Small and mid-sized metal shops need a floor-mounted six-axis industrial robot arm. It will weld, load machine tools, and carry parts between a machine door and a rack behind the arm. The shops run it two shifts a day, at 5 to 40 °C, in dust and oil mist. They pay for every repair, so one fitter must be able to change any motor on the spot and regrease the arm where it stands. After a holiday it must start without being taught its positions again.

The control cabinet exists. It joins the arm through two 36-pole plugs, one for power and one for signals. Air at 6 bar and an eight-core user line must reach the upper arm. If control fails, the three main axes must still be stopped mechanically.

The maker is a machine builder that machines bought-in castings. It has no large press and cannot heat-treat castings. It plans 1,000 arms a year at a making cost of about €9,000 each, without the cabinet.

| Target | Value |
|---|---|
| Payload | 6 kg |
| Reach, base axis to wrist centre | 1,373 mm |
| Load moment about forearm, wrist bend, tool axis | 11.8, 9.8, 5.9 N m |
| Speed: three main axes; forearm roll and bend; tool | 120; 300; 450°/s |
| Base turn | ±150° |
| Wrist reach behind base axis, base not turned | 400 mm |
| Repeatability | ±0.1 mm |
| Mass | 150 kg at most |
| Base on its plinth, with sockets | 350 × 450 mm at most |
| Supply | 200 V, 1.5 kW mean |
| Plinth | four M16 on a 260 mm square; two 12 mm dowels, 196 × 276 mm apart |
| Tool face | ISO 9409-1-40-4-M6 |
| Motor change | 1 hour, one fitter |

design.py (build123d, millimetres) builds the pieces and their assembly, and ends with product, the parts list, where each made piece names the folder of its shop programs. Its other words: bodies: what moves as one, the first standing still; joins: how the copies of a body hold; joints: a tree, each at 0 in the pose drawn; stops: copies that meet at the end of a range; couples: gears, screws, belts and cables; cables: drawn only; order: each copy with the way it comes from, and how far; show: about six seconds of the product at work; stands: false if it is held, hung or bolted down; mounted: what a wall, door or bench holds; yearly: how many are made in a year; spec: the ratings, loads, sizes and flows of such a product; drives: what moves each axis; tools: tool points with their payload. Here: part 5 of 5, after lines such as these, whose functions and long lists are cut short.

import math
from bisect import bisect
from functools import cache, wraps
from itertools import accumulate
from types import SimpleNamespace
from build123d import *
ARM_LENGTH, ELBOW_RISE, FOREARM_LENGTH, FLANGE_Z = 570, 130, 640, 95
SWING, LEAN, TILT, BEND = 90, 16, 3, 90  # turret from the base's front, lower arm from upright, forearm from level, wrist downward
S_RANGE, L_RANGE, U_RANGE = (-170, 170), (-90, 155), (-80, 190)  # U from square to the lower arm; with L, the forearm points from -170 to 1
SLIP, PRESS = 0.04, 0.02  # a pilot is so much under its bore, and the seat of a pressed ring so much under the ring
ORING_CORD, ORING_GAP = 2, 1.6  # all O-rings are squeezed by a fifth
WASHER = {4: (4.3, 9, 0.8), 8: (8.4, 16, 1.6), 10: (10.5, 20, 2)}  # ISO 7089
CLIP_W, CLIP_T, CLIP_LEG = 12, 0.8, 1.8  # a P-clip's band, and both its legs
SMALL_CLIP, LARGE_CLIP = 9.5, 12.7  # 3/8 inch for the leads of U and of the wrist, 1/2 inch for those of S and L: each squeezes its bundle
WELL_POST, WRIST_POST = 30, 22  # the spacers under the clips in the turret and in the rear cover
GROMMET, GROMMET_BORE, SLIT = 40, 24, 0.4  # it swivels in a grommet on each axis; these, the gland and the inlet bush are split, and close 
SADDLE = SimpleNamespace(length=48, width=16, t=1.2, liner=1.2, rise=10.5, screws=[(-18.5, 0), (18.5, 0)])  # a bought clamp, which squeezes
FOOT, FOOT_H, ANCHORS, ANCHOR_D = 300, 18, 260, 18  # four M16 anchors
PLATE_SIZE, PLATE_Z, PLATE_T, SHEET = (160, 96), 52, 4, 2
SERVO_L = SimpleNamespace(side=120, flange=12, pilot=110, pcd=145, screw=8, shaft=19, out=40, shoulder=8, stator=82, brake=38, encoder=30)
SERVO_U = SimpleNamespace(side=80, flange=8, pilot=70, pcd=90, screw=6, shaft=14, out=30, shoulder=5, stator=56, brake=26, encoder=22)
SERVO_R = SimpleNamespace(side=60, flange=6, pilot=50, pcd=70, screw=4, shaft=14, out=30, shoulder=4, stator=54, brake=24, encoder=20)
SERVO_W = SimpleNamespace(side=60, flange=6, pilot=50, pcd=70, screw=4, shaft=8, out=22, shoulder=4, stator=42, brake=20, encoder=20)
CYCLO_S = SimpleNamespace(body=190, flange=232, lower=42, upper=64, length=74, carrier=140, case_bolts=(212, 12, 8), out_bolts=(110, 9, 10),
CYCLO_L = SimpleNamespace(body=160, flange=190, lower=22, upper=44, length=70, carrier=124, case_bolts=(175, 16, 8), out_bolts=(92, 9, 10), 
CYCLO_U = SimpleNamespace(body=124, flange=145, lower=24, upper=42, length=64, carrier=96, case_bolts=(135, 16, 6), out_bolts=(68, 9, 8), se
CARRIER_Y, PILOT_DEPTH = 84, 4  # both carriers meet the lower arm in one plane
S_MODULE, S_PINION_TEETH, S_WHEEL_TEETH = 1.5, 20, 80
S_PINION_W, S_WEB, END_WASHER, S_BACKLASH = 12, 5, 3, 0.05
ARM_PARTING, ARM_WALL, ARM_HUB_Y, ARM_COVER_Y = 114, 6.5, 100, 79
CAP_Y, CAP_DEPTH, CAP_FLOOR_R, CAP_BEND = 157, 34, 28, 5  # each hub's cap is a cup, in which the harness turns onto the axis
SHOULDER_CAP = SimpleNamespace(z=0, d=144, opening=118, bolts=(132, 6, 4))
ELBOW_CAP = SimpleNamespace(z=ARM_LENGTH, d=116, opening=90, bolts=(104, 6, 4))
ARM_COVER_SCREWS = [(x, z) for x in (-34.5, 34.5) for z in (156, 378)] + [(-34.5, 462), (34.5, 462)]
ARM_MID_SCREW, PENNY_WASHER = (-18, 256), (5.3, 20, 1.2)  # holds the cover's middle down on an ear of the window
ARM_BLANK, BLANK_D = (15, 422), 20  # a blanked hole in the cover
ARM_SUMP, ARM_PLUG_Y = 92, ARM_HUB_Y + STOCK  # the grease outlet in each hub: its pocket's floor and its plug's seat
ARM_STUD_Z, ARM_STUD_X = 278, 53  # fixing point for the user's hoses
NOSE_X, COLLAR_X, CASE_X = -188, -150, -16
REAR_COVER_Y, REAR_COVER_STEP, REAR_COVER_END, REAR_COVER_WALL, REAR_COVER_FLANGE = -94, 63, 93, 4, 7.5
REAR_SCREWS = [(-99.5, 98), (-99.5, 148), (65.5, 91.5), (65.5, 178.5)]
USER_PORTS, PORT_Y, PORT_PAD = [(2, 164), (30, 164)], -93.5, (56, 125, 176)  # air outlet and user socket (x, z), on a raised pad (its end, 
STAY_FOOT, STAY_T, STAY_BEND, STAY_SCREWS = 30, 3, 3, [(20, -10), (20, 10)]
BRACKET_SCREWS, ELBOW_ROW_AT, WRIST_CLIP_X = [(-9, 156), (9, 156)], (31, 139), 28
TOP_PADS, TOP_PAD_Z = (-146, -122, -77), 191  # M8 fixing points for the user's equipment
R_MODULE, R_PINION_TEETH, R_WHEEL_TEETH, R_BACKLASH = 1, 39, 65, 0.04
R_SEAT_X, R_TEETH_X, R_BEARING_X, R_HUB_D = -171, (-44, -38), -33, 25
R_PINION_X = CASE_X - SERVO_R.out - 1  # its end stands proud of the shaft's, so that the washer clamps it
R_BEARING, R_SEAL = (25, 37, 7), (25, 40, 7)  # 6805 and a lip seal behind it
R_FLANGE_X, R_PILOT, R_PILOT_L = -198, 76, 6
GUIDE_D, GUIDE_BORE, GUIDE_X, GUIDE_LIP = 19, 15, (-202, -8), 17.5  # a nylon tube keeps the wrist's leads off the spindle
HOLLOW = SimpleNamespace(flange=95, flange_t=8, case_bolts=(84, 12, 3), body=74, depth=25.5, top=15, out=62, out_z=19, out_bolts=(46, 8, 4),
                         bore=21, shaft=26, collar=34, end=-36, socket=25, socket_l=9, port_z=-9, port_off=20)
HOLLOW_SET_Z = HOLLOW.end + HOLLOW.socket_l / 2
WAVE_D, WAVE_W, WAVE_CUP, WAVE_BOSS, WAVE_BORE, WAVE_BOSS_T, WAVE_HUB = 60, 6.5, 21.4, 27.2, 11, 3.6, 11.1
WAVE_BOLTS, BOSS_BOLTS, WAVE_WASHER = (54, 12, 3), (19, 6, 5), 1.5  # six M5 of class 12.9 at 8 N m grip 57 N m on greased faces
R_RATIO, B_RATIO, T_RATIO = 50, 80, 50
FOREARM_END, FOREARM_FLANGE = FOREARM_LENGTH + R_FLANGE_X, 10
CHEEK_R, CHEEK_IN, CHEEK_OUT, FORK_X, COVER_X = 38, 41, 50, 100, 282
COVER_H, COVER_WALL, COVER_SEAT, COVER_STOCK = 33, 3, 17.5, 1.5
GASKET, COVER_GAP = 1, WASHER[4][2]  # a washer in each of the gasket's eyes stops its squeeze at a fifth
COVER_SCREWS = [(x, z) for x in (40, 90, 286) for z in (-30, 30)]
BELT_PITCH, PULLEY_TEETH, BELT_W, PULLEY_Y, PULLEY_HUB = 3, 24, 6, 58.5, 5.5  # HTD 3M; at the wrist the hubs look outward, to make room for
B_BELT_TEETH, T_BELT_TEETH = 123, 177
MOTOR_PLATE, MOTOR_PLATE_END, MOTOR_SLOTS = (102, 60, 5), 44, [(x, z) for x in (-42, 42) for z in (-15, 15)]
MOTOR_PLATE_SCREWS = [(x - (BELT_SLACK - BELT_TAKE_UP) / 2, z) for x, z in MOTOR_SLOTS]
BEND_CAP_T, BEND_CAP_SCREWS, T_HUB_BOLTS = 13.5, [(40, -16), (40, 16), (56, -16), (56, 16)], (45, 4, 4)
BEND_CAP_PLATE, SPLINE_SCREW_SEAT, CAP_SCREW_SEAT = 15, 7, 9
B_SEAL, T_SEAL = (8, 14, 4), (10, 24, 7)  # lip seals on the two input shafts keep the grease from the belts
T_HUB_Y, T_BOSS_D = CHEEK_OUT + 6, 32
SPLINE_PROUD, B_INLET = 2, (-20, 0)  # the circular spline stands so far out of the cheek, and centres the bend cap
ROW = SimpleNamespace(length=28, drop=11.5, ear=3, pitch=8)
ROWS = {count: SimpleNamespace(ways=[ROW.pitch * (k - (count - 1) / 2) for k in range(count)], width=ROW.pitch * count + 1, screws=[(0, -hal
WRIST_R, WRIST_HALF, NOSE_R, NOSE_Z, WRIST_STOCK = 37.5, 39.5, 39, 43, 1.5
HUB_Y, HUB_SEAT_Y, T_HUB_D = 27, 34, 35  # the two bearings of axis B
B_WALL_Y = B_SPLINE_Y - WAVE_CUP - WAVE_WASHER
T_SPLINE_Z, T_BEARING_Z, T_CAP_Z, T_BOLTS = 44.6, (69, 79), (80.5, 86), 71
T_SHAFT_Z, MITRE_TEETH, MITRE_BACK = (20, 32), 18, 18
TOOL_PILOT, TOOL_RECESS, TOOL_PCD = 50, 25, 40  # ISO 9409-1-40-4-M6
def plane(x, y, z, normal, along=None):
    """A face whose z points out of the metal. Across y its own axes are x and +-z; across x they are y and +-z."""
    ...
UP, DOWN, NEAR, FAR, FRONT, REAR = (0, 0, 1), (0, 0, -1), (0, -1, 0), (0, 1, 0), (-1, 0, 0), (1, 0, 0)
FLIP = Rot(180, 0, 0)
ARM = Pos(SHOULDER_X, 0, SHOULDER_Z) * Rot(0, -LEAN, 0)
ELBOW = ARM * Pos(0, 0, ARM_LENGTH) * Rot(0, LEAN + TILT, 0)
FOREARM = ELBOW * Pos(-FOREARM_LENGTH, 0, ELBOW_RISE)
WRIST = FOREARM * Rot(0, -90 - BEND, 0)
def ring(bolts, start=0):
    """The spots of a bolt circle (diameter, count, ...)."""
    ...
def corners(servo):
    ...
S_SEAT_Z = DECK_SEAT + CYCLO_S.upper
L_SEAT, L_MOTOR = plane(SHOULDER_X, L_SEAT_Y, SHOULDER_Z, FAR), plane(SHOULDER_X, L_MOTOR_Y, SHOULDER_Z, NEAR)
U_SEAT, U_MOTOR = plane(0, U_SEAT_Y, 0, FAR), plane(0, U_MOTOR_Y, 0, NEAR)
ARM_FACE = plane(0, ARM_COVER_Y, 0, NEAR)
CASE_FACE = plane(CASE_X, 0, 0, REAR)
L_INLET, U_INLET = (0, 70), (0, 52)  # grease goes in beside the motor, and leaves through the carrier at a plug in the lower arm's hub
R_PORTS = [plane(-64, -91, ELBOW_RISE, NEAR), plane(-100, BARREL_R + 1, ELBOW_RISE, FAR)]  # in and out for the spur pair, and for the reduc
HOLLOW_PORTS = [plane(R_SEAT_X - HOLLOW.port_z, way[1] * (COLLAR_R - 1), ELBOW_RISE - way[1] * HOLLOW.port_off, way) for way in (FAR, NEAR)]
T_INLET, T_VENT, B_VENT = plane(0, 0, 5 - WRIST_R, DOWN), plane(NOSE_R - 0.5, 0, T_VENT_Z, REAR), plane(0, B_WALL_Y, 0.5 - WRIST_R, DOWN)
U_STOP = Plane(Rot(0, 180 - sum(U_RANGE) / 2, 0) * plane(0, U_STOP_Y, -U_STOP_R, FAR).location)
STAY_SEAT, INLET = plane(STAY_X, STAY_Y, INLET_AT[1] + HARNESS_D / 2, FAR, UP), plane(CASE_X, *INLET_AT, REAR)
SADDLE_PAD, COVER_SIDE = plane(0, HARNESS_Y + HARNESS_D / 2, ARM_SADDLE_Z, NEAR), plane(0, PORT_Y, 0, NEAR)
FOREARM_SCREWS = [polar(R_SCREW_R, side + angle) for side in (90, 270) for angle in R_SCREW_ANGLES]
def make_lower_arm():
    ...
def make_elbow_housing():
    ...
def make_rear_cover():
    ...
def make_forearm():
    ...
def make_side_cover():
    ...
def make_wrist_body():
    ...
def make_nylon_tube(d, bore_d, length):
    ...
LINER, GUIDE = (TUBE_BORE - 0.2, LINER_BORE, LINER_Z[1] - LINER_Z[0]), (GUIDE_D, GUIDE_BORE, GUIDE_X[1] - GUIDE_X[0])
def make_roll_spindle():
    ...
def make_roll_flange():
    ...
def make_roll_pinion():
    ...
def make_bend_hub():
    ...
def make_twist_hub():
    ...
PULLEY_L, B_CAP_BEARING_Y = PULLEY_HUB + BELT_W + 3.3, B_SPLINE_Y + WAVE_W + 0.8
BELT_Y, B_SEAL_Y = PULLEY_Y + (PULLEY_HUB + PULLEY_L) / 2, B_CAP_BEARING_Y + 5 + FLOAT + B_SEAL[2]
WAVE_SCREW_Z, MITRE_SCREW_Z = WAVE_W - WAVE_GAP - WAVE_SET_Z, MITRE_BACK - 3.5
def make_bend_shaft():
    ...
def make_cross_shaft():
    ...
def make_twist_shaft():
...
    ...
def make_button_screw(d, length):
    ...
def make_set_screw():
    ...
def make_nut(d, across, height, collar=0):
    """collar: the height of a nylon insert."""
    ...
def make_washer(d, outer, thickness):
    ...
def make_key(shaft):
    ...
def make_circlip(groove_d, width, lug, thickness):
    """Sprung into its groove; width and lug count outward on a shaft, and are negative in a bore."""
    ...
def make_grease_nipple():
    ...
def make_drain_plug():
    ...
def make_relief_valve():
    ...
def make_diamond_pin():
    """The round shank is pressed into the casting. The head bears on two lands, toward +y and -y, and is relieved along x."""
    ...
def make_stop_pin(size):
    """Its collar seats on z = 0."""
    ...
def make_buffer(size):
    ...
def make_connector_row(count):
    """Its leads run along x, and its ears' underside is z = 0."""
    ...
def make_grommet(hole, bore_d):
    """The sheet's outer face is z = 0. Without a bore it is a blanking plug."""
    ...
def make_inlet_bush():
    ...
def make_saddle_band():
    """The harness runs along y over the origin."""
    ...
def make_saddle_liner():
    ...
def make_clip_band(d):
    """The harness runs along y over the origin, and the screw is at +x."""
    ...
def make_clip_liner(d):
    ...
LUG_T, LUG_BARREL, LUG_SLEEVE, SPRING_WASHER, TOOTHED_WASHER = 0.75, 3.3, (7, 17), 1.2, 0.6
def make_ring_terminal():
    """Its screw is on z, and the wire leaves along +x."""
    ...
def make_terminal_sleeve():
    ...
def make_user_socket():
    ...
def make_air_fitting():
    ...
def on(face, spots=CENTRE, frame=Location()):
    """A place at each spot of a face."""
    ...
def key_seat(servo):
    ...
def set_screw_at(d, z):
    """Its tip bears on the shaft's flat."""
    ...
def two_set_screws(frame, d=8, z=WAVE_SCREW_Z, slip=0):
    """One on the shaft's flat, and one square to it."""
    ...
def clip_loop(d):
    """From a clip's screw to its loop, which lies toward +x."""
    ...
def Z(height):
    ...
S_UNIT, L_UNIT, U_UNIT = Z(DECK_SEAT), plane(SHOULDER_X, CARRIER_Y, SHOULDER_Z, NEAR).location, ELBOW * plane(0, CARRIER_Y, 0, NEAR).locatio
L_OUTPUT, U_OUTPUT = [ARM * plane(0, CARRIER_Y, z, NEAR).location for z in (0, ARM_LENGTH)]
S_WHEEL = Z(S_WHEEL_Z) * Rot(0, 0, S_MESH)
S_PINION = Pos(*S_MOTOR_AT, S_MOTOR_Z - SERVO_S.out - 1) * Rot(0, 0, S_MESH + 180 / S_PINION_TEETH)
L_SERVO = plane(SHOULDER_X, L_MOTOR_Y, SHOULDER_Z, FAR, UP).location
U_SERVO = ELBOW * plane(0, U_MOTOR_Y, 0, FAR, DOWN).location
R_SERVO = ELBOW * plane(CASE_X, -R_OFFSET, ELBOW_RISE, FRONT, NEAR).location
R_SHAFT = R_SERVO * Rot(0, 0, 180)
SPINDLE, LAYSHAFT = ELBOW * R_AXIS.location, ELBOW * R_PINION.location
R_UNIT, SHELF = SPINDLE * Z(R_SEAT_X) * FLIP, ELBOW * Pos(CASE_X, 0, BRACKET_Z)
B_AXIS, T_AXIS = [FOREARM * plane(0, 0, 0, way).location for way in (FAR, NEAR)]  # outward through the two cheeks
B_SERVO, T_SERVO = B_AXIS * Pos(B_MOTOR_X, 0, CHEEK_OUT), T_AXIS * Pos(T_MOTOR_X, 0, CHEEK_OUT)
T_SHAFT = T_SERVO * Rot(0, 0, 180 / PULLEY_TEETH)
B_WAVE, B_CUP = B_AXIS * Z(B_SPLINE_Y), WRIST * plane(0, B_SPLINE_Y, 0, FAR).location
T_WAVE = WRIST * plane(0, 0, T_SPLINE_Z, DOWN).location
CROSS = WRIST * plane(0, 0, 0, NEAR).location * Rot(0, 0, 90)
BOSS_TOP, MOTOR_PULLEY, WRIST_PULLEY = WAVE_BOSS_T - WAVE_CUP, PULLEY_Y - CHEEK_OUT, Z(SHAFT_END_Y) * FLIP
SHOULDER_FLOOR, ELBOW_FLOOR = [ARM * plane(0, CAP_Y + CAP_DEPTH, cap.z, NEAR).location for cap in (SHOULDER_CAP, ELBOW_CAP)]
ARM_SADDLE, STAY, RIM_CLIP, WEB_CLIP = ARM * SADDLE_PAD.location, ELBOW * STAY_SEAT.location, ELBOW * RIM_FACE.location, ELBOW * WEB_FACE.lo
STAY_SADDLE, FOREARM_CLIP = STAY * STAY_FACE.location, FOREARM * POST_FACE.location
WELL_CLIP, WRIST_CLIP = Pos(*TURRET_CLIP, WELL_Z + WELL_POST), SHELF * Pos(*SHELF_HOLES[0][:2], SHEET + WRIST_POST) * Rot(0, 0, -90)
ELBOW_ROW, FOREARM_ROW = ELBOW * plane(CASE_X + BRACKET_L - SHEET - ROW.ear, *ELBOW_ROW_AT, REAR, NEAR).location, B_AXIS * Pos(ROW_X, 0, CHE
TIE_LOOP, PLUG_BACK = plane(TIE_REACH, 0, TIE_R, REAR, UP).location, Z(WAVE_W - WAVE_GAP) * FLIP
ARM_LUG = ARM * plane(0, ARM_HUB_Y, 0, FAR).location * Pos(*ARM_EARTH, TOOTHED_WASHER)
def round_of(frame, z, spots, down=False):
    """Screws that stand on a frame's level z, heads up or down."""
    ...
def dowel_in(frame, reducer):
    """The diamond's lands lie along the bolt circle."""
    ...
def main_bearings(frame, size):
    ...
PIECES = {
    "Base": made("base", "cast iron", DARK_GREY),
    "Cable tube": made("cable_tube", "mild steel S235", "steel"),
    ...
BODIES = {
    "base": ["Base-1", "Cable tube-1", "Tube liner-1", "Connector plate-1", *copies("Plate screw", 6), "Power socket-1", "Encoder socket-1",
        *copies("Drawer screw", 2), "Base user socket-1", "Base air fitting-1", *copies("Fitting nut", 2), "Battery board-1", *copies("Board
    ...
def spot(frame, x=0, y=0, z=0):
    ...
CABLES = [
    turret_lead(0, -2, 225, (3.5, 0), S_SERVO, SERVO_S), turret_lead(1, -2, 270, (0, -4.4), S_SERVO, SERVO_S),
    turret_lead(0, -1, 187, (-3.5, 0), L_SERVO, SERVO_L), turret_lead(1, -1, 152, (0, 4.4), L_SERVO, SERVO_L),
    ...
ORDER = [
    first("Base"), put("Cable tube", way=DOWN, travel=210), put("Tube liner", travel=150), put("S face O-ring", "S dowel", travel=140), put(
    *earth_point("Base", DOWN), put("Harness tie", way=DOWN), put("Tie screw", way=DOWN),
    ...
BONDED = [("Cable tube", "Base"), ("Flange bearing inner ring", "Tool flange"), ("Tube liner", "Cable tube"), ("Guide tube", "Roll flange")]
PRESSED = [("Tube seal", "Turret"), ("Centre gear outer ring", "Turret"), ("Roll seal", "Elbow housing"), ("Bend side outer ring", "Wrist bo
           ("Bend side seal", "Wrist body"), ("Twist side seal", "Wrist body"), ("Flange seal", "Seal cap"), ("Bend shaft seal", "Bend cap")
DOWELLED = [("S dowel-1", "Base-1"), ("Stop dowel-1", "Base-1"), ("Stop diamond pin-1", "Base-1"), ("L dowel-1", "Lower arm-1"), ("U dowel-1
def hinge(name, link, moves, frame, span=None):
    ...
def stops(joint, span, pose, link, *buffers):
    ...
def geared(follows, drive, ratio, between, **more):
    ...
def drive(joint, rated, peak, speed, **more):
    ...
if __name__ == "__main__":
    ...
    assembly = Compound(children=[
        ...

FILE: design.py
        L_UNIT * Z(6) * make_lip_seal(CYCLO_L.carrier, CYCLO_L.body - 14, 7),  # L reducer lip seal-1
        L_UNIT * Z(CYCLO_L.upper + ORING_AT) * make_o_ring(CYCLO_L.body - 2 * ORING_GAP),  # L O-ring-1
        L_OUTPUT * Z(-ORING_GAP / 2) * make_o_ring(CYCLO_L.seal),  # L face O-ring-1
        dowel_in(L_OUTPUT, CYCLO_L) * make_diamond_pin(),  # L dowel-1
        *[place * make_cap_screw(8, 35) for place in round_of(L_UNIT, CYCLO_L.lower, ring(CYCLO_L.case_bolts, 11.25), True)],  # L case screw
        *[place * make_washer(*WASHER[10]) for place in round_of(L_OUTPUT, CARRIER_Y - ARM_HUB_Y, ring(CYCLO_L.out_bolts), True)],  # L carrier washer
        *[place * make_cap_screw(10, 30) for place in round_of(L_OUTPUT, CARRIER_Y - ARM_HUB_Y - WASHER[10][2], ring(CYCLO_L.out_bolts), True)],  # L carrier screw
        L_SERVO * make_servo_stator("L"),  # L motor stator-1
        L_SERVO * make_servo_rotor("L"),  # L motor rotor-1
        L_SERVO * make_servo_brake("L"),  # L motor brake-1
        L_SERVO * make_servo_encoder("L"),  # L motor encoder-1
        *[place * make_cap_screw(8, 25) for place in round_of(L_SERVO, -SERVO_L.flange, corners(SERVO_L), True)],  # L motor screw
        L_SERVO * make_input_gear("L"),  # L input gear-1
        L_SERVO * key_seat(SERVO_L) * make_key(SERVO_L.shaft),  # L key-1
        L_SERVO * Z(SERVO_L.out + INPUT_REACH["L"]) * make_cap_screw(6, 40),  # L input screw-1
        L_MOTOR.location * Pos(*L_INLET) * make_grease_nipple(),  # L grease nipple-1
        L_OUTPUT * Z(CARRIER_Y - ARM_PLUG_Y) * FLIP * make_drain_plug(),  # L drain plug-1

        ARM * make_lower_arm(),  # Lower arm-1
        SHOULDER_FLOOR * make_shoulder_cap(),  # Shoulder cap-1
        ELBOW_FLOOR * make_elbow_cap(),  # Elbow cap-1
        *[place * make_button_screw(4, 8) for place in round_of(SHOULDER_FLOOR, CAP_DEPTH - SHEET, ring(SHOULDER_CAP.bolts), True)],  # Shoulder cap screw
        *[place * make_button_screw(4, 8) for place in round_of(ELBOW_FLOOR, CAP_DEPTH - SHEET, ring(ELBOW_CAP.bolts), True)],  # Elbow cap screw
        *[place * Z(-SHEET) * FLIP * make_grommet(GROMMET, GROMMET_BORE) for place in [SHOULDER_FLOOR, ELBOW_FLOOR]],  # Cap grommet
        ARM * ARM_FACE.location * make_arm_cover(),  # Arm cover-1
        *[place * make_button_screw(4, 8) for place in on(ARM_FACE.offset(SHEET), ARM_COVER_SCREWS, ARM)],  # Arm cover screw
        ARM * ARM_FACE.location * Pos(*ARM_BLANK, SHEET) * make_grommet(BLANK_D, 0),  # Cover plug-1
        ARM * ARM_FACE.location * Pos(*ARM_MID_SCREW, SHEET) * make_washer(*PENNY_WASHER),  # Cover washer-1
        ARM * ARM_FACE.location * Pos(*ARM_MID_SCREW, SHEET + PENNY_WASHER[2]) * make_button_screw(5, 12),  # Cover middle screw-1
        ARM_SADDLE * make_saddle_band(),  # Arm saddle-1
        ARM_SADDLE * make_saddle_liner(),  # Arm saddle liner-1
        *[place * make_cap_screw(4, 10) for place in round_of(ARM_SADDLE, SADDLE.t, SADDLE.screws)],  # Arm saddle screw
        ARM_LUG * Z(-TOOTHED_WASHER) * make_washer(5.3, 10, TOOTHED_WASHER),  # Arm toothed washer-1
        ARM_LUG * make_ring_terminal(),  # Arm earth terminal-1
        ARM_LUG * make_terminal_sleeve(),  # Arm earth sleeve-1
        ARM_LUG * Z(LUG_T) * make_washer(5.1, 9.2, SPRING_WASHER),  # Arm earth washer-1
        ARM_LUG * Z(LUG_T + SPRING_WASHER) * make_cap_screw(5, 10),  # Arm earth screw-1
        ARM * plane(ARM_STUD_X, ARM_PARTING, ARM_STUD_Z, REAR).location * make_cap_screw(8, 12),  # Hose point screw-1

        ELBOW * make_elbow_housing(),  # Elbow housing-1
        U_UNIT * make_cycloidal_case("U"),  # U reducer case-1
        U_OUTPUT * make_cycloidal_carrier("U"),  # U reducer carrier-1
        *[place * make_main_bearing("U") for place in main_bearings(U_UNIT, "U")],  # U main bearing
        U_UNIT * Z(6) * make_lip_seal(CYCLO_U.carrier, CYCLO_U.body - 14, 7),  # U reducer lip seal-1
        U_UNIT * Z(CYCLO_U.upper + ORING_AT) * make_o_ring(CYCLO_U.body - 2 * ORING_GAP),  # U O-ring-1
        U_OUTPUT * Z(-ORING_GAP / 2) * make_o_ring(CYCLO_U.seal),  # U face O-ring-1
        dowel_in(U_OUTPUT, CYCLO_U) * make_diamond_pin(),  # U dowel-1
        *[place * make_cap_screw(6, 30) for place in round_of(U_UNIT, CYCLO_U.lower, ring(CYCLO_U.case_bolts, 11.25), True)],  # U case screw
        *[place * make_washer(*WASHER[8]) for place in round_of(U_OUTPUT, CARRIER_Y - ARM_HUB_Y, ring(CYCLO_U.out_bolts), True)],  # U carrier washer
        *[place * make_cap_screw(8, 30) for place in round_of(U_OUTPUT, CARRIER_Y - ARM_HUB_Y - WASHER[8][2], ring(CYCLO_U.out_bolts), True)],  # U carrier screw
        U_SERVO * make_servo_stator("U"),  # U motor stator-1
        U_SERVO * make_servo_rotor("U"),  # U motor rotor-1
        U_SERVO * make_servo_brake("U"),  # U motor brake-1
        U_SERVO * make_servo_encoder("U"),  # U motor encoder-1
        *[place * make_cap_screw(6, 16) for place in round_of(U_SERVO, -SERVO_U.flange, corners(SERVO_U), True)],  # U motor screw
        U_SERVO * make_input_gear("U"),  # U input gear-1
        U_SERVO * key_seat(SERVO_U) * make_key(SERVO_U.shaft),  # U key-1
        U_SERVO * Z(SERVO_U.out + INPUT_REACH["U"]) * make_cap_screw(5, 50),  # U input screw-1
        ELBOW * U_MOTOR.location * Pos(*U_INLET) * make_grease_nipple(),  # U grease nipple-1
        U_OUTPUT * Z(CARRIER_Y - ARM_PLUG_Y) * FLIP * make_drain_plug(),  # U drain plug-1
        ELBOW * U_STOP.location * make_stop_pin("long"),  # U stop pin-1
        ELBOW * U_STOP.location * make_buffer("long"),  # U buffer-1
        *[place * clip_loop(SMALL_CLIP) * make_clip_band(SMALL_CLIP) for place in [RIM_CLIP, WEB_CLIP]],  # Elbow clip
        *[place * clip_loop(SMALL_CLIP) * make_clip_liner(SMALL_CLIP) for place in [RIM_CLIP, WEB_CLIP]],  # Elbow clip liner
        *[place * Z(CLIP_LEG) * make_button_screw(5, 10) for place in [RIM_CLIP, WEB_CLIP]],  # Elbow clip screw
        STAY * make_harness_stay(),  # Harness stay-1
        *[place * make_cap_screw(5, 12) for place in round_of(STAY, STAY_T, STAY_SCREWS)],  # Stay screw
        STAY_SADDLE * make_saddle_band(),  # Stay saddle-1
        STAY_SADDLE * make_saddle_liner(),  # Stay saddle liner-1
        *[place * make_cap_screw(4, 12) for place in round_of(STAY_SADDLE, SADDLE.t, SADDLE.screws)],  # Stay saddle screw
        *[place * make_nut(4, 7, 3.8, 1.2) for place in round_of(STAY_SADDLE, -STAY_T, SADDLE.screws, True)],  # Stay saddle nut
        *[place * make_cap_screw(8, 10) for place in [ELBOW * Pos(x, 0, TOP_PAD_Z) for x in TOP_PADS]],  # Top pad screw
        ELBOW * make_rear_cover(),  # Rear cover-1
        *[place * make_cap_screw(4, 16) for place in on(CASE_FACE.offset(REAR_COVER_FLANGE), REAR_SCREWS, ELBOW)],  # Rear cover screw
        ELBOW * COVER_SIDE.location * Pos(*USER_PORTS[0]) * make_air_fitting(),  # Arm air fitting-1
        ELBOW * COVER_SIDE.location * Pos(*USER_PORTS[1]) * make_user_socket(),  # Arm user socket-1
        SHELF * make_harness_bracket(),  # Harness bracket-1
        *[place * make_cap_screw(4, 10) for place in on(CASE_FACE.offset(SHEET), BRACKET_SCREWS, ELBOW)],  # Bracket screw
        ELBOW * INLET.location * make_inlet_bush(),  # Inlet bush-1
        WRIST_CLIP * Z(-WRIST_POST) * make_washer(5.3, 10, WRIST_POST),  # Wrist clip spacer-1
        WRIST_CLIP * clip_loop(SMALL_CLIP) * make_clip_band(SMALL_CLIP),  # Wrist clip-1
        WRIST_CLIP * clip_loop(SMALL_CLIP) * make_clip_liner(SMALL_CLIP),  # Wrist clip liner-1
        WRIST_CLIP * Z(-WRIST_POST - SHEET) * FLIP * make_button_screw(5, 35),  # Wrist clip screw-1
        WRIST_CLIP * Z(CLIP_LEG) * Rot(0, 0, 30) * make_nut(5, 8, 4.7, 1.5),  # Wrist clip nut-1
        ELBOW_ROW * make_connector_row(6),  # Elbow connector-1
        *[place * make_button_screw(4, 12) for place in round_of(ELBOW_ROW, ROW.ear + SHEET, ROWS[6].screws)],  # Elbow connector screw
        *[place * make_nut(4, 7, 3.2) for place in round_of(ELBOW_ROW, 0, ROWS[6].screws, True)],  # Elbow connector nut

        R_SERVO * make_servo_stator("R"),  # R motor stator-1
        R_SHAFT * make_servo_rotor("R"),  # R motor rotor-1
        R_SERVO * make_servo_brake("R"),  # R motor brake-1
        R_SERVO * make_servo_encoder("R"),  # R motor encoder-1
        *[place * make_cap_screw(4, 14) for place in round_of(R_SERVO, -SERVO_R.flange, corners(SERVO_R), True)],  # R motor screw
        LAYSHAFT * make_roll_pinion(),  # Roll pinion-1
        R_SHAFT * key_seat(SERVO_R) * make_key(SERVO_R.shaft),  # R key-1
        LAYSHAFT * Z(R_PINION_X) * FLIP * make_washer(5.3, 20, END_WASHER),  # Roll pinion washer-1
        LAYSHAFT * Z(R_PINION_X - END_WASHER) * FLIP * make_cap_screw(5, 16),  # Roll pinion screw-1
        ELBOW * R_PORTS[0].location * make_grease_nipple(),  # R grease nipple-1
        ELBOW * R_PORTS[1].location * make_drain_plug(),  # R drain plug-1
        SPINDLE * make_roll_spindle(),  # Roll spindle-1
        *[place * make_set_screw() for place in two_set_screws(SPINDLE, HOLLOW.socket, R_SEAT_X - HOLLOW_SET_Z, SLIP)],  # Spindle screw
        SPINDLE * Z(R_BEARING_X) * make_inner_ring(*R_BEARING),  # Spindle inner ring-1
        SPINDLE * Z(R_BEARING_X) * make_outer_ring(*R_BEARING),  # Spindle outer ring-1
        SPINDLE * Z(R_BEARING_X + R_BEARING[2]) * make_circlip(23.9, 3, 4.4, 1.2),  # Spindle circlip-1
        SPINDLE * Z(CASE_X) * FLIP * make_lip_seal(*R_SEAL),  # Roll seal-1
        R_UNIT * make_hollow_housing(),  # R reducer housing-1
        R_UNIT * make_hollow_output(),  # R reducer output-1
        R_UNIT * make_hollow_input(),  # R reducer input-1
        ELBOW * HOLLOW_PORTS[0].location * make_grease_nipple(),  # R reducer nipple-1
        ELBOW * HOLLOW_PORTS[1].location * make_drain_plug(),  # R reducer plug-1
        *[place * make_cap_screw(3, 16) for place in round_of(R_UNIT, HOLLOW.flange_t, ring(HOLLOW.case_bolts, 15))],  # Roll outer screw
        SPINDLE * make_roll_flange(),  # Roll flange-1
        *[place * make_cap_screw(4, 20) for place in round_of(SPINDLE, R_FLANGE_X - R_PILOT_L, ring(HOLLOW.out_bolts), True)],  # Roll inner screw
        SPINDLE * Z(GUIDE_X[0]) * make_nylon_tube(*GUIDE),  # Guide tube-1

        FOREARM * make_forearm(),  # Forearm-1
        *[place * make_cap_screw(5, 16) for place in round_of(SPINDLE, R_FLANGE_X - FOREARM_FLANGE, FOREARM_SCREWS, True)],  # Forearm screw
        FOREARM_ROW * make_connector_row(4),  # Forearm connector-1
        *[place * make_cap_screw(4, 10) for place in round_of(FOREARM_ROW, ROW.ear, ROWS[4].screws)],  # Forearm connector screw
        FOREARM_CLIP * clip_loop(SMALL_CLIP) * make_clip_band(SMALL_CLIP),  # Forearm clip-1
        FOREARM_CLIP * clip_loop(SMALL_CLIP) * make_clip_liner(SMALL_CLIP),  # Forearm clip liner-1
        FOREARM_CLIP * Z(CLIP_LEG) * make_button_screw(5, 10),  # Forearm clip screw-1
        *[place * make_cover_gasket() for place in [side * Z(CHEEK_OUT + (COVER_GAP - GASKET) / 2) for side in (B_AXIS, T_AXIS)]],  # Cover gasket
        *[place * make_washer(*WASHER[4]) for place in [p for side in (B_AXIS, T_AXIS) for p in round_of(side, CHEEK_OUT, COVER_SCREWS)]],  # Gasket washer
        *[place * make_side_cover() for place in [side * Z(CHEEK_OUT + COVER_GAP) for side in (B_AXIS, T_AXIS)]],  # Side cover
        *[place * make_cap_screw(4, 25) for place in [p for side in (B_AXIS, T_AXIS) for p in round_of(side, CHEEK_OUT + COVER_GAP + COVER_SEAT, COVER_SCREWS)]],  # Side cover screw
        *[place * make_motor_plate() for place in [B_SERVO, T_SERVO]],  # Motor plate
        B_SERVO * make_servo_stator("W"),  # B motor stator-1
        B_SERVO * make_servo_rotor("W"),  # B motor rotor-1

        B_SERVO * make_servo_brake("W"),  # B motor brake-1
        B_SERVO * make_servo_encoder("W"),  # B motor encoder-1
        *[place * make_cap_screw(4, 10) for place in round_of(B_SERVO, -SERVO_W.flange, corners(SERVO_W), True)],  # B motor screw
        *[place * make_cap_screw(4, 12) for place in round_of(B_SERVO, MOTOR_PLATE[2], MOTOR_PLATE_SCREWS)],  # B plate screw
        B_SERVO * Z(MOTOR_PULLEY) * make_pulley(),  # B motor pulley-1
        B_SERVO * Z(MOTOR_PULLEY) * set_screw_at(8, PULLEY_HUB / 2) * make_set_screw(),  # B motor pulley screw-1
        B_AXIS * Z(BELT_Y) * make_belt(B_BELT_TEETH),  # B belt-1
        T_SERVO * make_servo_stator("W"),  # T motor stator-1
        T_SHAFT * make_servo_rotor("W"),  # T motor rotor-1
        T_SERVO * make_servo_brake("W"),  # T motor brake-1
        T_SERVO * make_servo_encoder("W"),  # T motor encoder-1
        *[place * make_cap_screw(4, 10) for place in round_of(T_SERVO, -SERVO_W.flange, corners(SERVO_W), True)],  # T motor screw
        *[place * make_cap_screw(4, 12) for place in round_of(T_SERVO, MOTOR_PLATE[2], MOTOR_PLATE_SCREWS)],  # T plate screw
        T_SHAFT * Z(MOTOR_PULLEY) * make_pulley(),  # T motor pulley-1
        T_SHAFT * Z(MOTOR_PULLEY) * set_screw_at(8, PULLEY_HUB / 2) * make_set_screw(),  # T motor pulley screw-1
        T_AXIS * Z(BELT_Y) * make_belt(T_BELT_TEETH),  # T belt-1

        B_AXIS * make_bend_hub(),  # Bend hub-1
        B_WAVE * make_circular_spline(),  # B circular spline-1
        B_CUP * make_flexspline(),  # B flexspline-1
        B_WAVE * PLUG_BACK * make_wave_generator(),  # B wave generator-1
        *[place * make_set_screw() for place in two_set_screws(B_WAVE)],  # B generator screw
        B_CUP * Z(BOSS_TOP) * make_flexspline_washer(),  # Flexspline washer-1
        B_CUP * Z(-WAVE_CUP - WAVE_WASHER) * make_flexspline_washer(),  # Flexspline washer-2
        *[place * make_cap_screw(5, 16) for place in round_of(B_CUP, BOSS_TOP + WAVE_WASHER, ring(BOSS_BOLTS))],  # B boss screw
        B_AXIS * Z(CHEEK_OUT) * make_bend_cap(),  # Bend cap-1
        *[place * make_cap_screw(3, 16) for place in round_of(B_AXIS, CHEEK_OUT + SPLINE_SCREW_SEAT, ring(WAVE_BOLTS, 15))],  # B spline screw
        *[place * make_cap_screw(4, 16) for place in round_of(B_AXIS, CHEEK_OUT + CAP_SCREW_SEAT, BEND_CAP_SCREWS)],  # Bend cap screw
        B_AXIS * Pos(*B_INLET, CHEEK_OUT + BEND_CAP_T) * make_grease_nipple(),  # B grease nipple-1
        B_AXIS * make_bend_shaft(),  # Bend shaft-1
        B_AXIS * WRIST_PULLEY * make_pulley(),  # Bend pulley-1
        B_AXIS * WRIST_PULLEY * set_screw_at(8, PULLEY_HUB / 2) * make_set_screw(),  # Bend pulley screw-1
        B_AXIS * Z(B_WALL_Y - 2) * make_inner_ring(5, 11, 5),  # Bend shaft tip inner ring-1
        B_AXIS * Z(B_WALL_Y - 2) * make_outer_ring(5, 11, 5),  # Bend shaft tip outer ring-1
        B_AXIS * Z(B_CAP_BEARING_Y) * make_inner_ring(8, 16, 5),  # Bend cap inner ring-1
        B_AXIS * Z(B_CAP_BEARING_Y) * make_outer_ring(8, 16, 5),  # Bend cap outer ring-1
        B_AXIS * Z(B_SEAL_Y) * FLIP * make_lip_seal(*B_SEAL),  # Bend shaft seal-1
        T_AXIS * Z(CHEEK_OUT) * make_hub_shim(),  # Hub shim-1
        T_AXIS * make_twist_hub(),  # Twist hub-1
        *[place * make_cap_screw(4, 14) for place in round_of(T_AXIS, T_HUB_Y, ring(T_HUB_BOLTS, 45))],  # Twist hub screw
        CROSS * make_cross_shaft(),  # Cross shaft-1
        CROSS * make_mitre_gear(),  # Cross mitre gear-1
        CROSS * set_screw_at(6, MITRE_SCREW_Z) * make_set_screw(),  # Cross mitre gear screw-1
        CROSS * WRIST_PULLEY * make_pulley(),  # Cross pulley-1
        CROSS * WRIST_PULLEY * set_screw_at(8, PULLEY_HUB / 2) * make_set_screw(),  # Cross pulley screw-1
        *[place * make_inner_ring(10, 22, 6) for place in [T_AXIS * Z(z) for z in (HUB_Y, CHEEK_OUT - 3)]],  # Cross shaft inner ring
        *[place * make_outer_ring(10, 22, 6) for place in [T_AXIS * Z(z) for z in (HUB_Y, CHEEK_OUT - 3)]],  # Cross shaft outer ring
        CROSS * Z(CHEEK_OUT + 3) * make_circlip(9.6, 1.8, 3.3, 1),  # Cross shaft circlip-1
        T_AXIS * Z(T_HUB_Y + T_SEAL[2]) * FLIP * make_lip_seal(*T_SEAL),  # Cross shaft seal-1

        WRIST * make_wrist_body(),  # Wrist body-1
        WRIST * B_VENT.location * make_drain_plug(),  # B drain plug-1
        WRIST * T_INLET.location * make_grease_nipple(),  # T grease nipple-1
        WRIST * T_VENT.location * make_relief_valve(),  # T relief valve-1
        B_AXIS * Z(HUB_Y) * make_inner_ring(50, 65, 7),  # Bend side inner ring-1
        B_AXIS * Z(HUB_Y) * make_outer_ring(50, 65, 7),  # Bend side outer ring-1
        T_AXIS * Z(HUB_Y) * make_inner_ring(30, 42, 7),  # Twist side inner ring-1
        T_AXIS * Z(HUB_Y) * make_outer_ring(30, 42, 7),  # Twist side outer ring-1
        B_AXIS * Z(WRIST_HALF - 0.5) * FLIP * make_lip_seal(60, 68, 4),  # Bend side seal-1
        T_AXIS * Z(WRIST_HALF - 0.2) * FLIP * make_lip_seal(35, 42, 4),  # Twist side seal-1
        WRIST * make_twist_shaft(),  # Twist shaft-1
        WRIST * make_mitre_gear(),  # Twist mitre gear-1
        WRIST * set_screw_at(6, MITRE_SCREW_Z) * make_set_screw(),  # Twist mitre gear screw-1
        *[place * make_inner_ring(10, 22, 6) for place in [WRIST * Z(T_SHAFT_Z[0] + z) for z in (0, 6)]],  # Twist shaft inner ring
        *[place * make_outer_ring(10, 22, 6) for place in [WRIST * Z(T_SHAFT_Z[0] + z) for z in (0, 6)]],  # Twist shaft outer ring
        WRIST * Z(T_SHAFT_Z[0] - 1) * make_circlip(9.6, 1.8, 3.3, 1),  # Twist shaft circlip-1
        WRIST * Z(T_SHAFT_Z[1]) * make_circlip(23, -2.5, -4.2, 1),  # Wrist circlip-1
        WRIST * make_wrist_housing(),  # Wrist housing-1
        T_WAVE * make_circular_spline(),  # T circular spline-1
        T_WAVE * make_flexspline(),  # T flexspline-1
        T_WAVE * PLUG_BACK * make_wave_generator(),  # T wave generator-1
        *[place * make_set_screw() for place in two_set_screws(T_WAVE)],  # T generator screw
        T_WAVE * Z(BOSS_TOP) * make_flexspline_washer(),  # Flexspline washer-3
        T_WAVE * Z(-WAVE_CUP - WAVE_WASHER) * make_flexspline_washer(),  # Flexspline washer-4
        *[place * make_cap_screw(5, 16) for place in round_of(T_WAVE, BOSS_TOP + WAVE_WASHER, ring(BOSS_BOLTS))],  # T boss screw
        *[place * make_cap_screw(3, 12) for place in round_of(T_WAVE, WAVE_W, ring(WAVE_BOLTS, 15))],  # T spline screw
        WRIST * Z(T_BEARING_Z[0]) * make_crossed_outer(65, 10, 52, 3.8),  # Flange bearing outer ring-1
        WRIST * Z(T_BEARING_Z[0]) * make_crossed_inner(40, 10, 52, 3.8),  # Flange bearing inner ring-1
        WRIST * make_seal_cap(),  # Seal cap-1
        WRIST * Z(T_CAP_Z[1] - 0.5) * FLIP * make_lip_seal(50, 62, 5),  # Flange seal-1
        *[place * make_cap_screw(3, 12) for place in round_of(WRIST, T_CAP_Z[1], ring((T_BOLTS, 4)))],  # Seal cap screw
        *[place * make_cap_screw(3, 50) for place in round_of(WRIST, T_CAP_Z[1], ring((T_BOLTS, 4), 45))],  # Wrist housing screw
        WRIST * Z(T_BEARING_Z[0] - WAVE_WASHER) * make_clamp_plate(),  # Clamp plate-1
        WRIST * make_tool_flange(),  # Tool flange-1
    ])

product = {
    "name": "Six-axis industrial robot arm, 6 kg",
    "yearly": 1000,
    "pieces": PIECES,
    "bodies": BODIES,
    "joins": [[f"{a}-1", f"{b}-1", "press"] for a, b in PRESSED] + [[a, b, "press"] for a, b in DOWELLED] + [[f"{a}-1", f"{b}-1", "glue"] for a, b in BONDED],
    "joints": [
        hinge("S", "base", "turret", Z(S_SEAT_Z), [end - SWING for end in S_RANGE]),
        hinge("L", "turret", "lower arm", L_UNIT, [end - LEAN for end in L_RANGE]),
        hinge("U", "lower arm", "elbow", U_UNIT * FLIP, [end - LEAN - TILT for end in U_RANGE]),  # the controller also limits it by L, so that the wrist stays off floor and base
        hinge("R", "elbow", "forearm", SPINDLE * Z(R_SEAT_X - HOLLOW.flange_t), (-180, 180)),
        hinge("B", "forearm", "wrist", B_AXIS, (BEND - 135, BEND + 135)),
        hinge("T", "wrist", "flange", WRIST * Z(T_BEARING_Z[0]), (-360, 360)),
        hinge("S input", "turret", "S input", S_WHEEL), hinge("S rotor", "turret", "S rotor", S_PINION),
        hinge("L rotor", "turret", "L rotor", L_SERVO), hinge("U rotor", "elbow", "U rotor", U_SERVO),
        hinge("R input", "elbow", "R input", SPINDLE * Z(R_BEARING_X)), hinge("R rotor", "elbow", "R rotor", LAYSHAFT * Z(CASE_X)),
        hinge("B input", "forearm", "B input", B_WAVE), hinge("B rotor", "forearm", "B rotor", B_SERVO),
        hinge("T input", "wrist", "T input", WRIST * Z(T_SHAFT_Z[0])), hinge("T cross", "wrist", "T cross", CROSS * Z(HUB_Y)), hinge("T rotor", "forearm", "T rotor", T_SERVO),
    ],
    "stops": [*stops("S", S_RANGE, SWING, "Turret-1", "Buffer-1", "Buffer-1"), *stops("L", L_RANGE, LEAN, "Lower arm-1", "L buffer-1", "L buffer-2"),
              *stops("U", U_RANGE, LEAN + TILT, "Lower arm-1", "U buffer-1", "U buffer-1")],
    "couples": [
        geared("S input", "S", -CYCLO_S.ratio, ("S reducer input", "S reducer carrier"), unit=True),
        geared("S rotor", "S input", -S_WHEEL_TEETH / S_PINION_TEETH, ("Turret pinion", "Centre gear")),
        geared("L rotor", "L", -CYCLO_L.ratio, ("L input gear", "L reducer carrier"), unit=True),
        geared("U rotor", "U", -CYCLO_U.ratio, ("U input gear", "U reducer carrier"), unit=True),
        geared("R input", "R", -R_RATIO, ("R reducer input", "R reducer output"), unit=True),
        geared("R rotor", "R input", -R_WHEEL_TEETH / R_PINION_TEETH, ("Roll pinion", "Roll spindle")),
        geared("B input", "B", -B_RATIO, ("B wave generator", "B flexspline"), unit=True),
        geared("B rotor", "B input", None, ("B motor pulley", "Bend pulley"), belt="B belt-1"),
        geared("T input", "T", -T_RATIO, ("T wave generator", "T flexspline"), unit=True),
        geared("T cross", "T input", -1, ("Cross mitre gear", "Twist mitre gear")),
        geared("T rotor", "T cross", None, ("T motor pulley", "Cross pulley"), belt="T belt-1"),  # bending the wrist turns this rotor too, a degree for a degree
    ],
    # Rated: the motor's torque through gearing of 80% (S, L, U) or 70 to 75%. Peak: what the drive is limited to, within the reducer's peak and the grip of its screws.
    # R's sealed unit and spindle seal take 0.41 N m of the 1.03 at the spindle: its motor gives the allowed 11.8 at 69% of its rating, and 19 at 86%.
    "drives": [drive("S", 245, 740, 140), drive("L", 390, 1000, 160), drive("U", 155, 410, 170), drive("R", 19, 55, 335), drive("B", 19, 35, 335), drive("T", 11, 33, 500, **{"with": "B"})],
    "tools": [{"on": "Tool flange-1", "at": list(spot(WRIST, z=FLANGE_Z)), "payload_kg": 6}],
    "cables": CABLES,
    "order": ORDER,
    "show": [{"move": {"L": 32, "U": 4, "B": 28, "T": 90}, "seconds": 1.1}, {"move": {"L": -12, "U": -10, "B": 5, "T": -90}, "seconds": 1},
             {"move": {"S": -110, "R": 90, "B": 150, "U": 15}, "seconds": 1.5}, {"move": {"L": 20, "U": 35, "R": -100, "B": 60, "T": 290}, "seconds": 1.3},
             {"move": {"S": 0, "L": 0, "U": 0, "R": 0, "B": 0, "T": 0}, "seconds": 1.5}],
    "stands": False,
    "mounted": ["Base-1"],
    "spec": {"grams": 130000, "volts": 200, "watts": 1500, "mates": [["Tool flange-1", f"PCD {TOOL_PCD}"], ["Base-1", f"holes {ANCHORS}"]],
             "loads": [{"joint": axis, "newton_metres": moment} for axis, moment in (("R", 11.8), ("B", 9.8), ("T", 5.9))]},
}
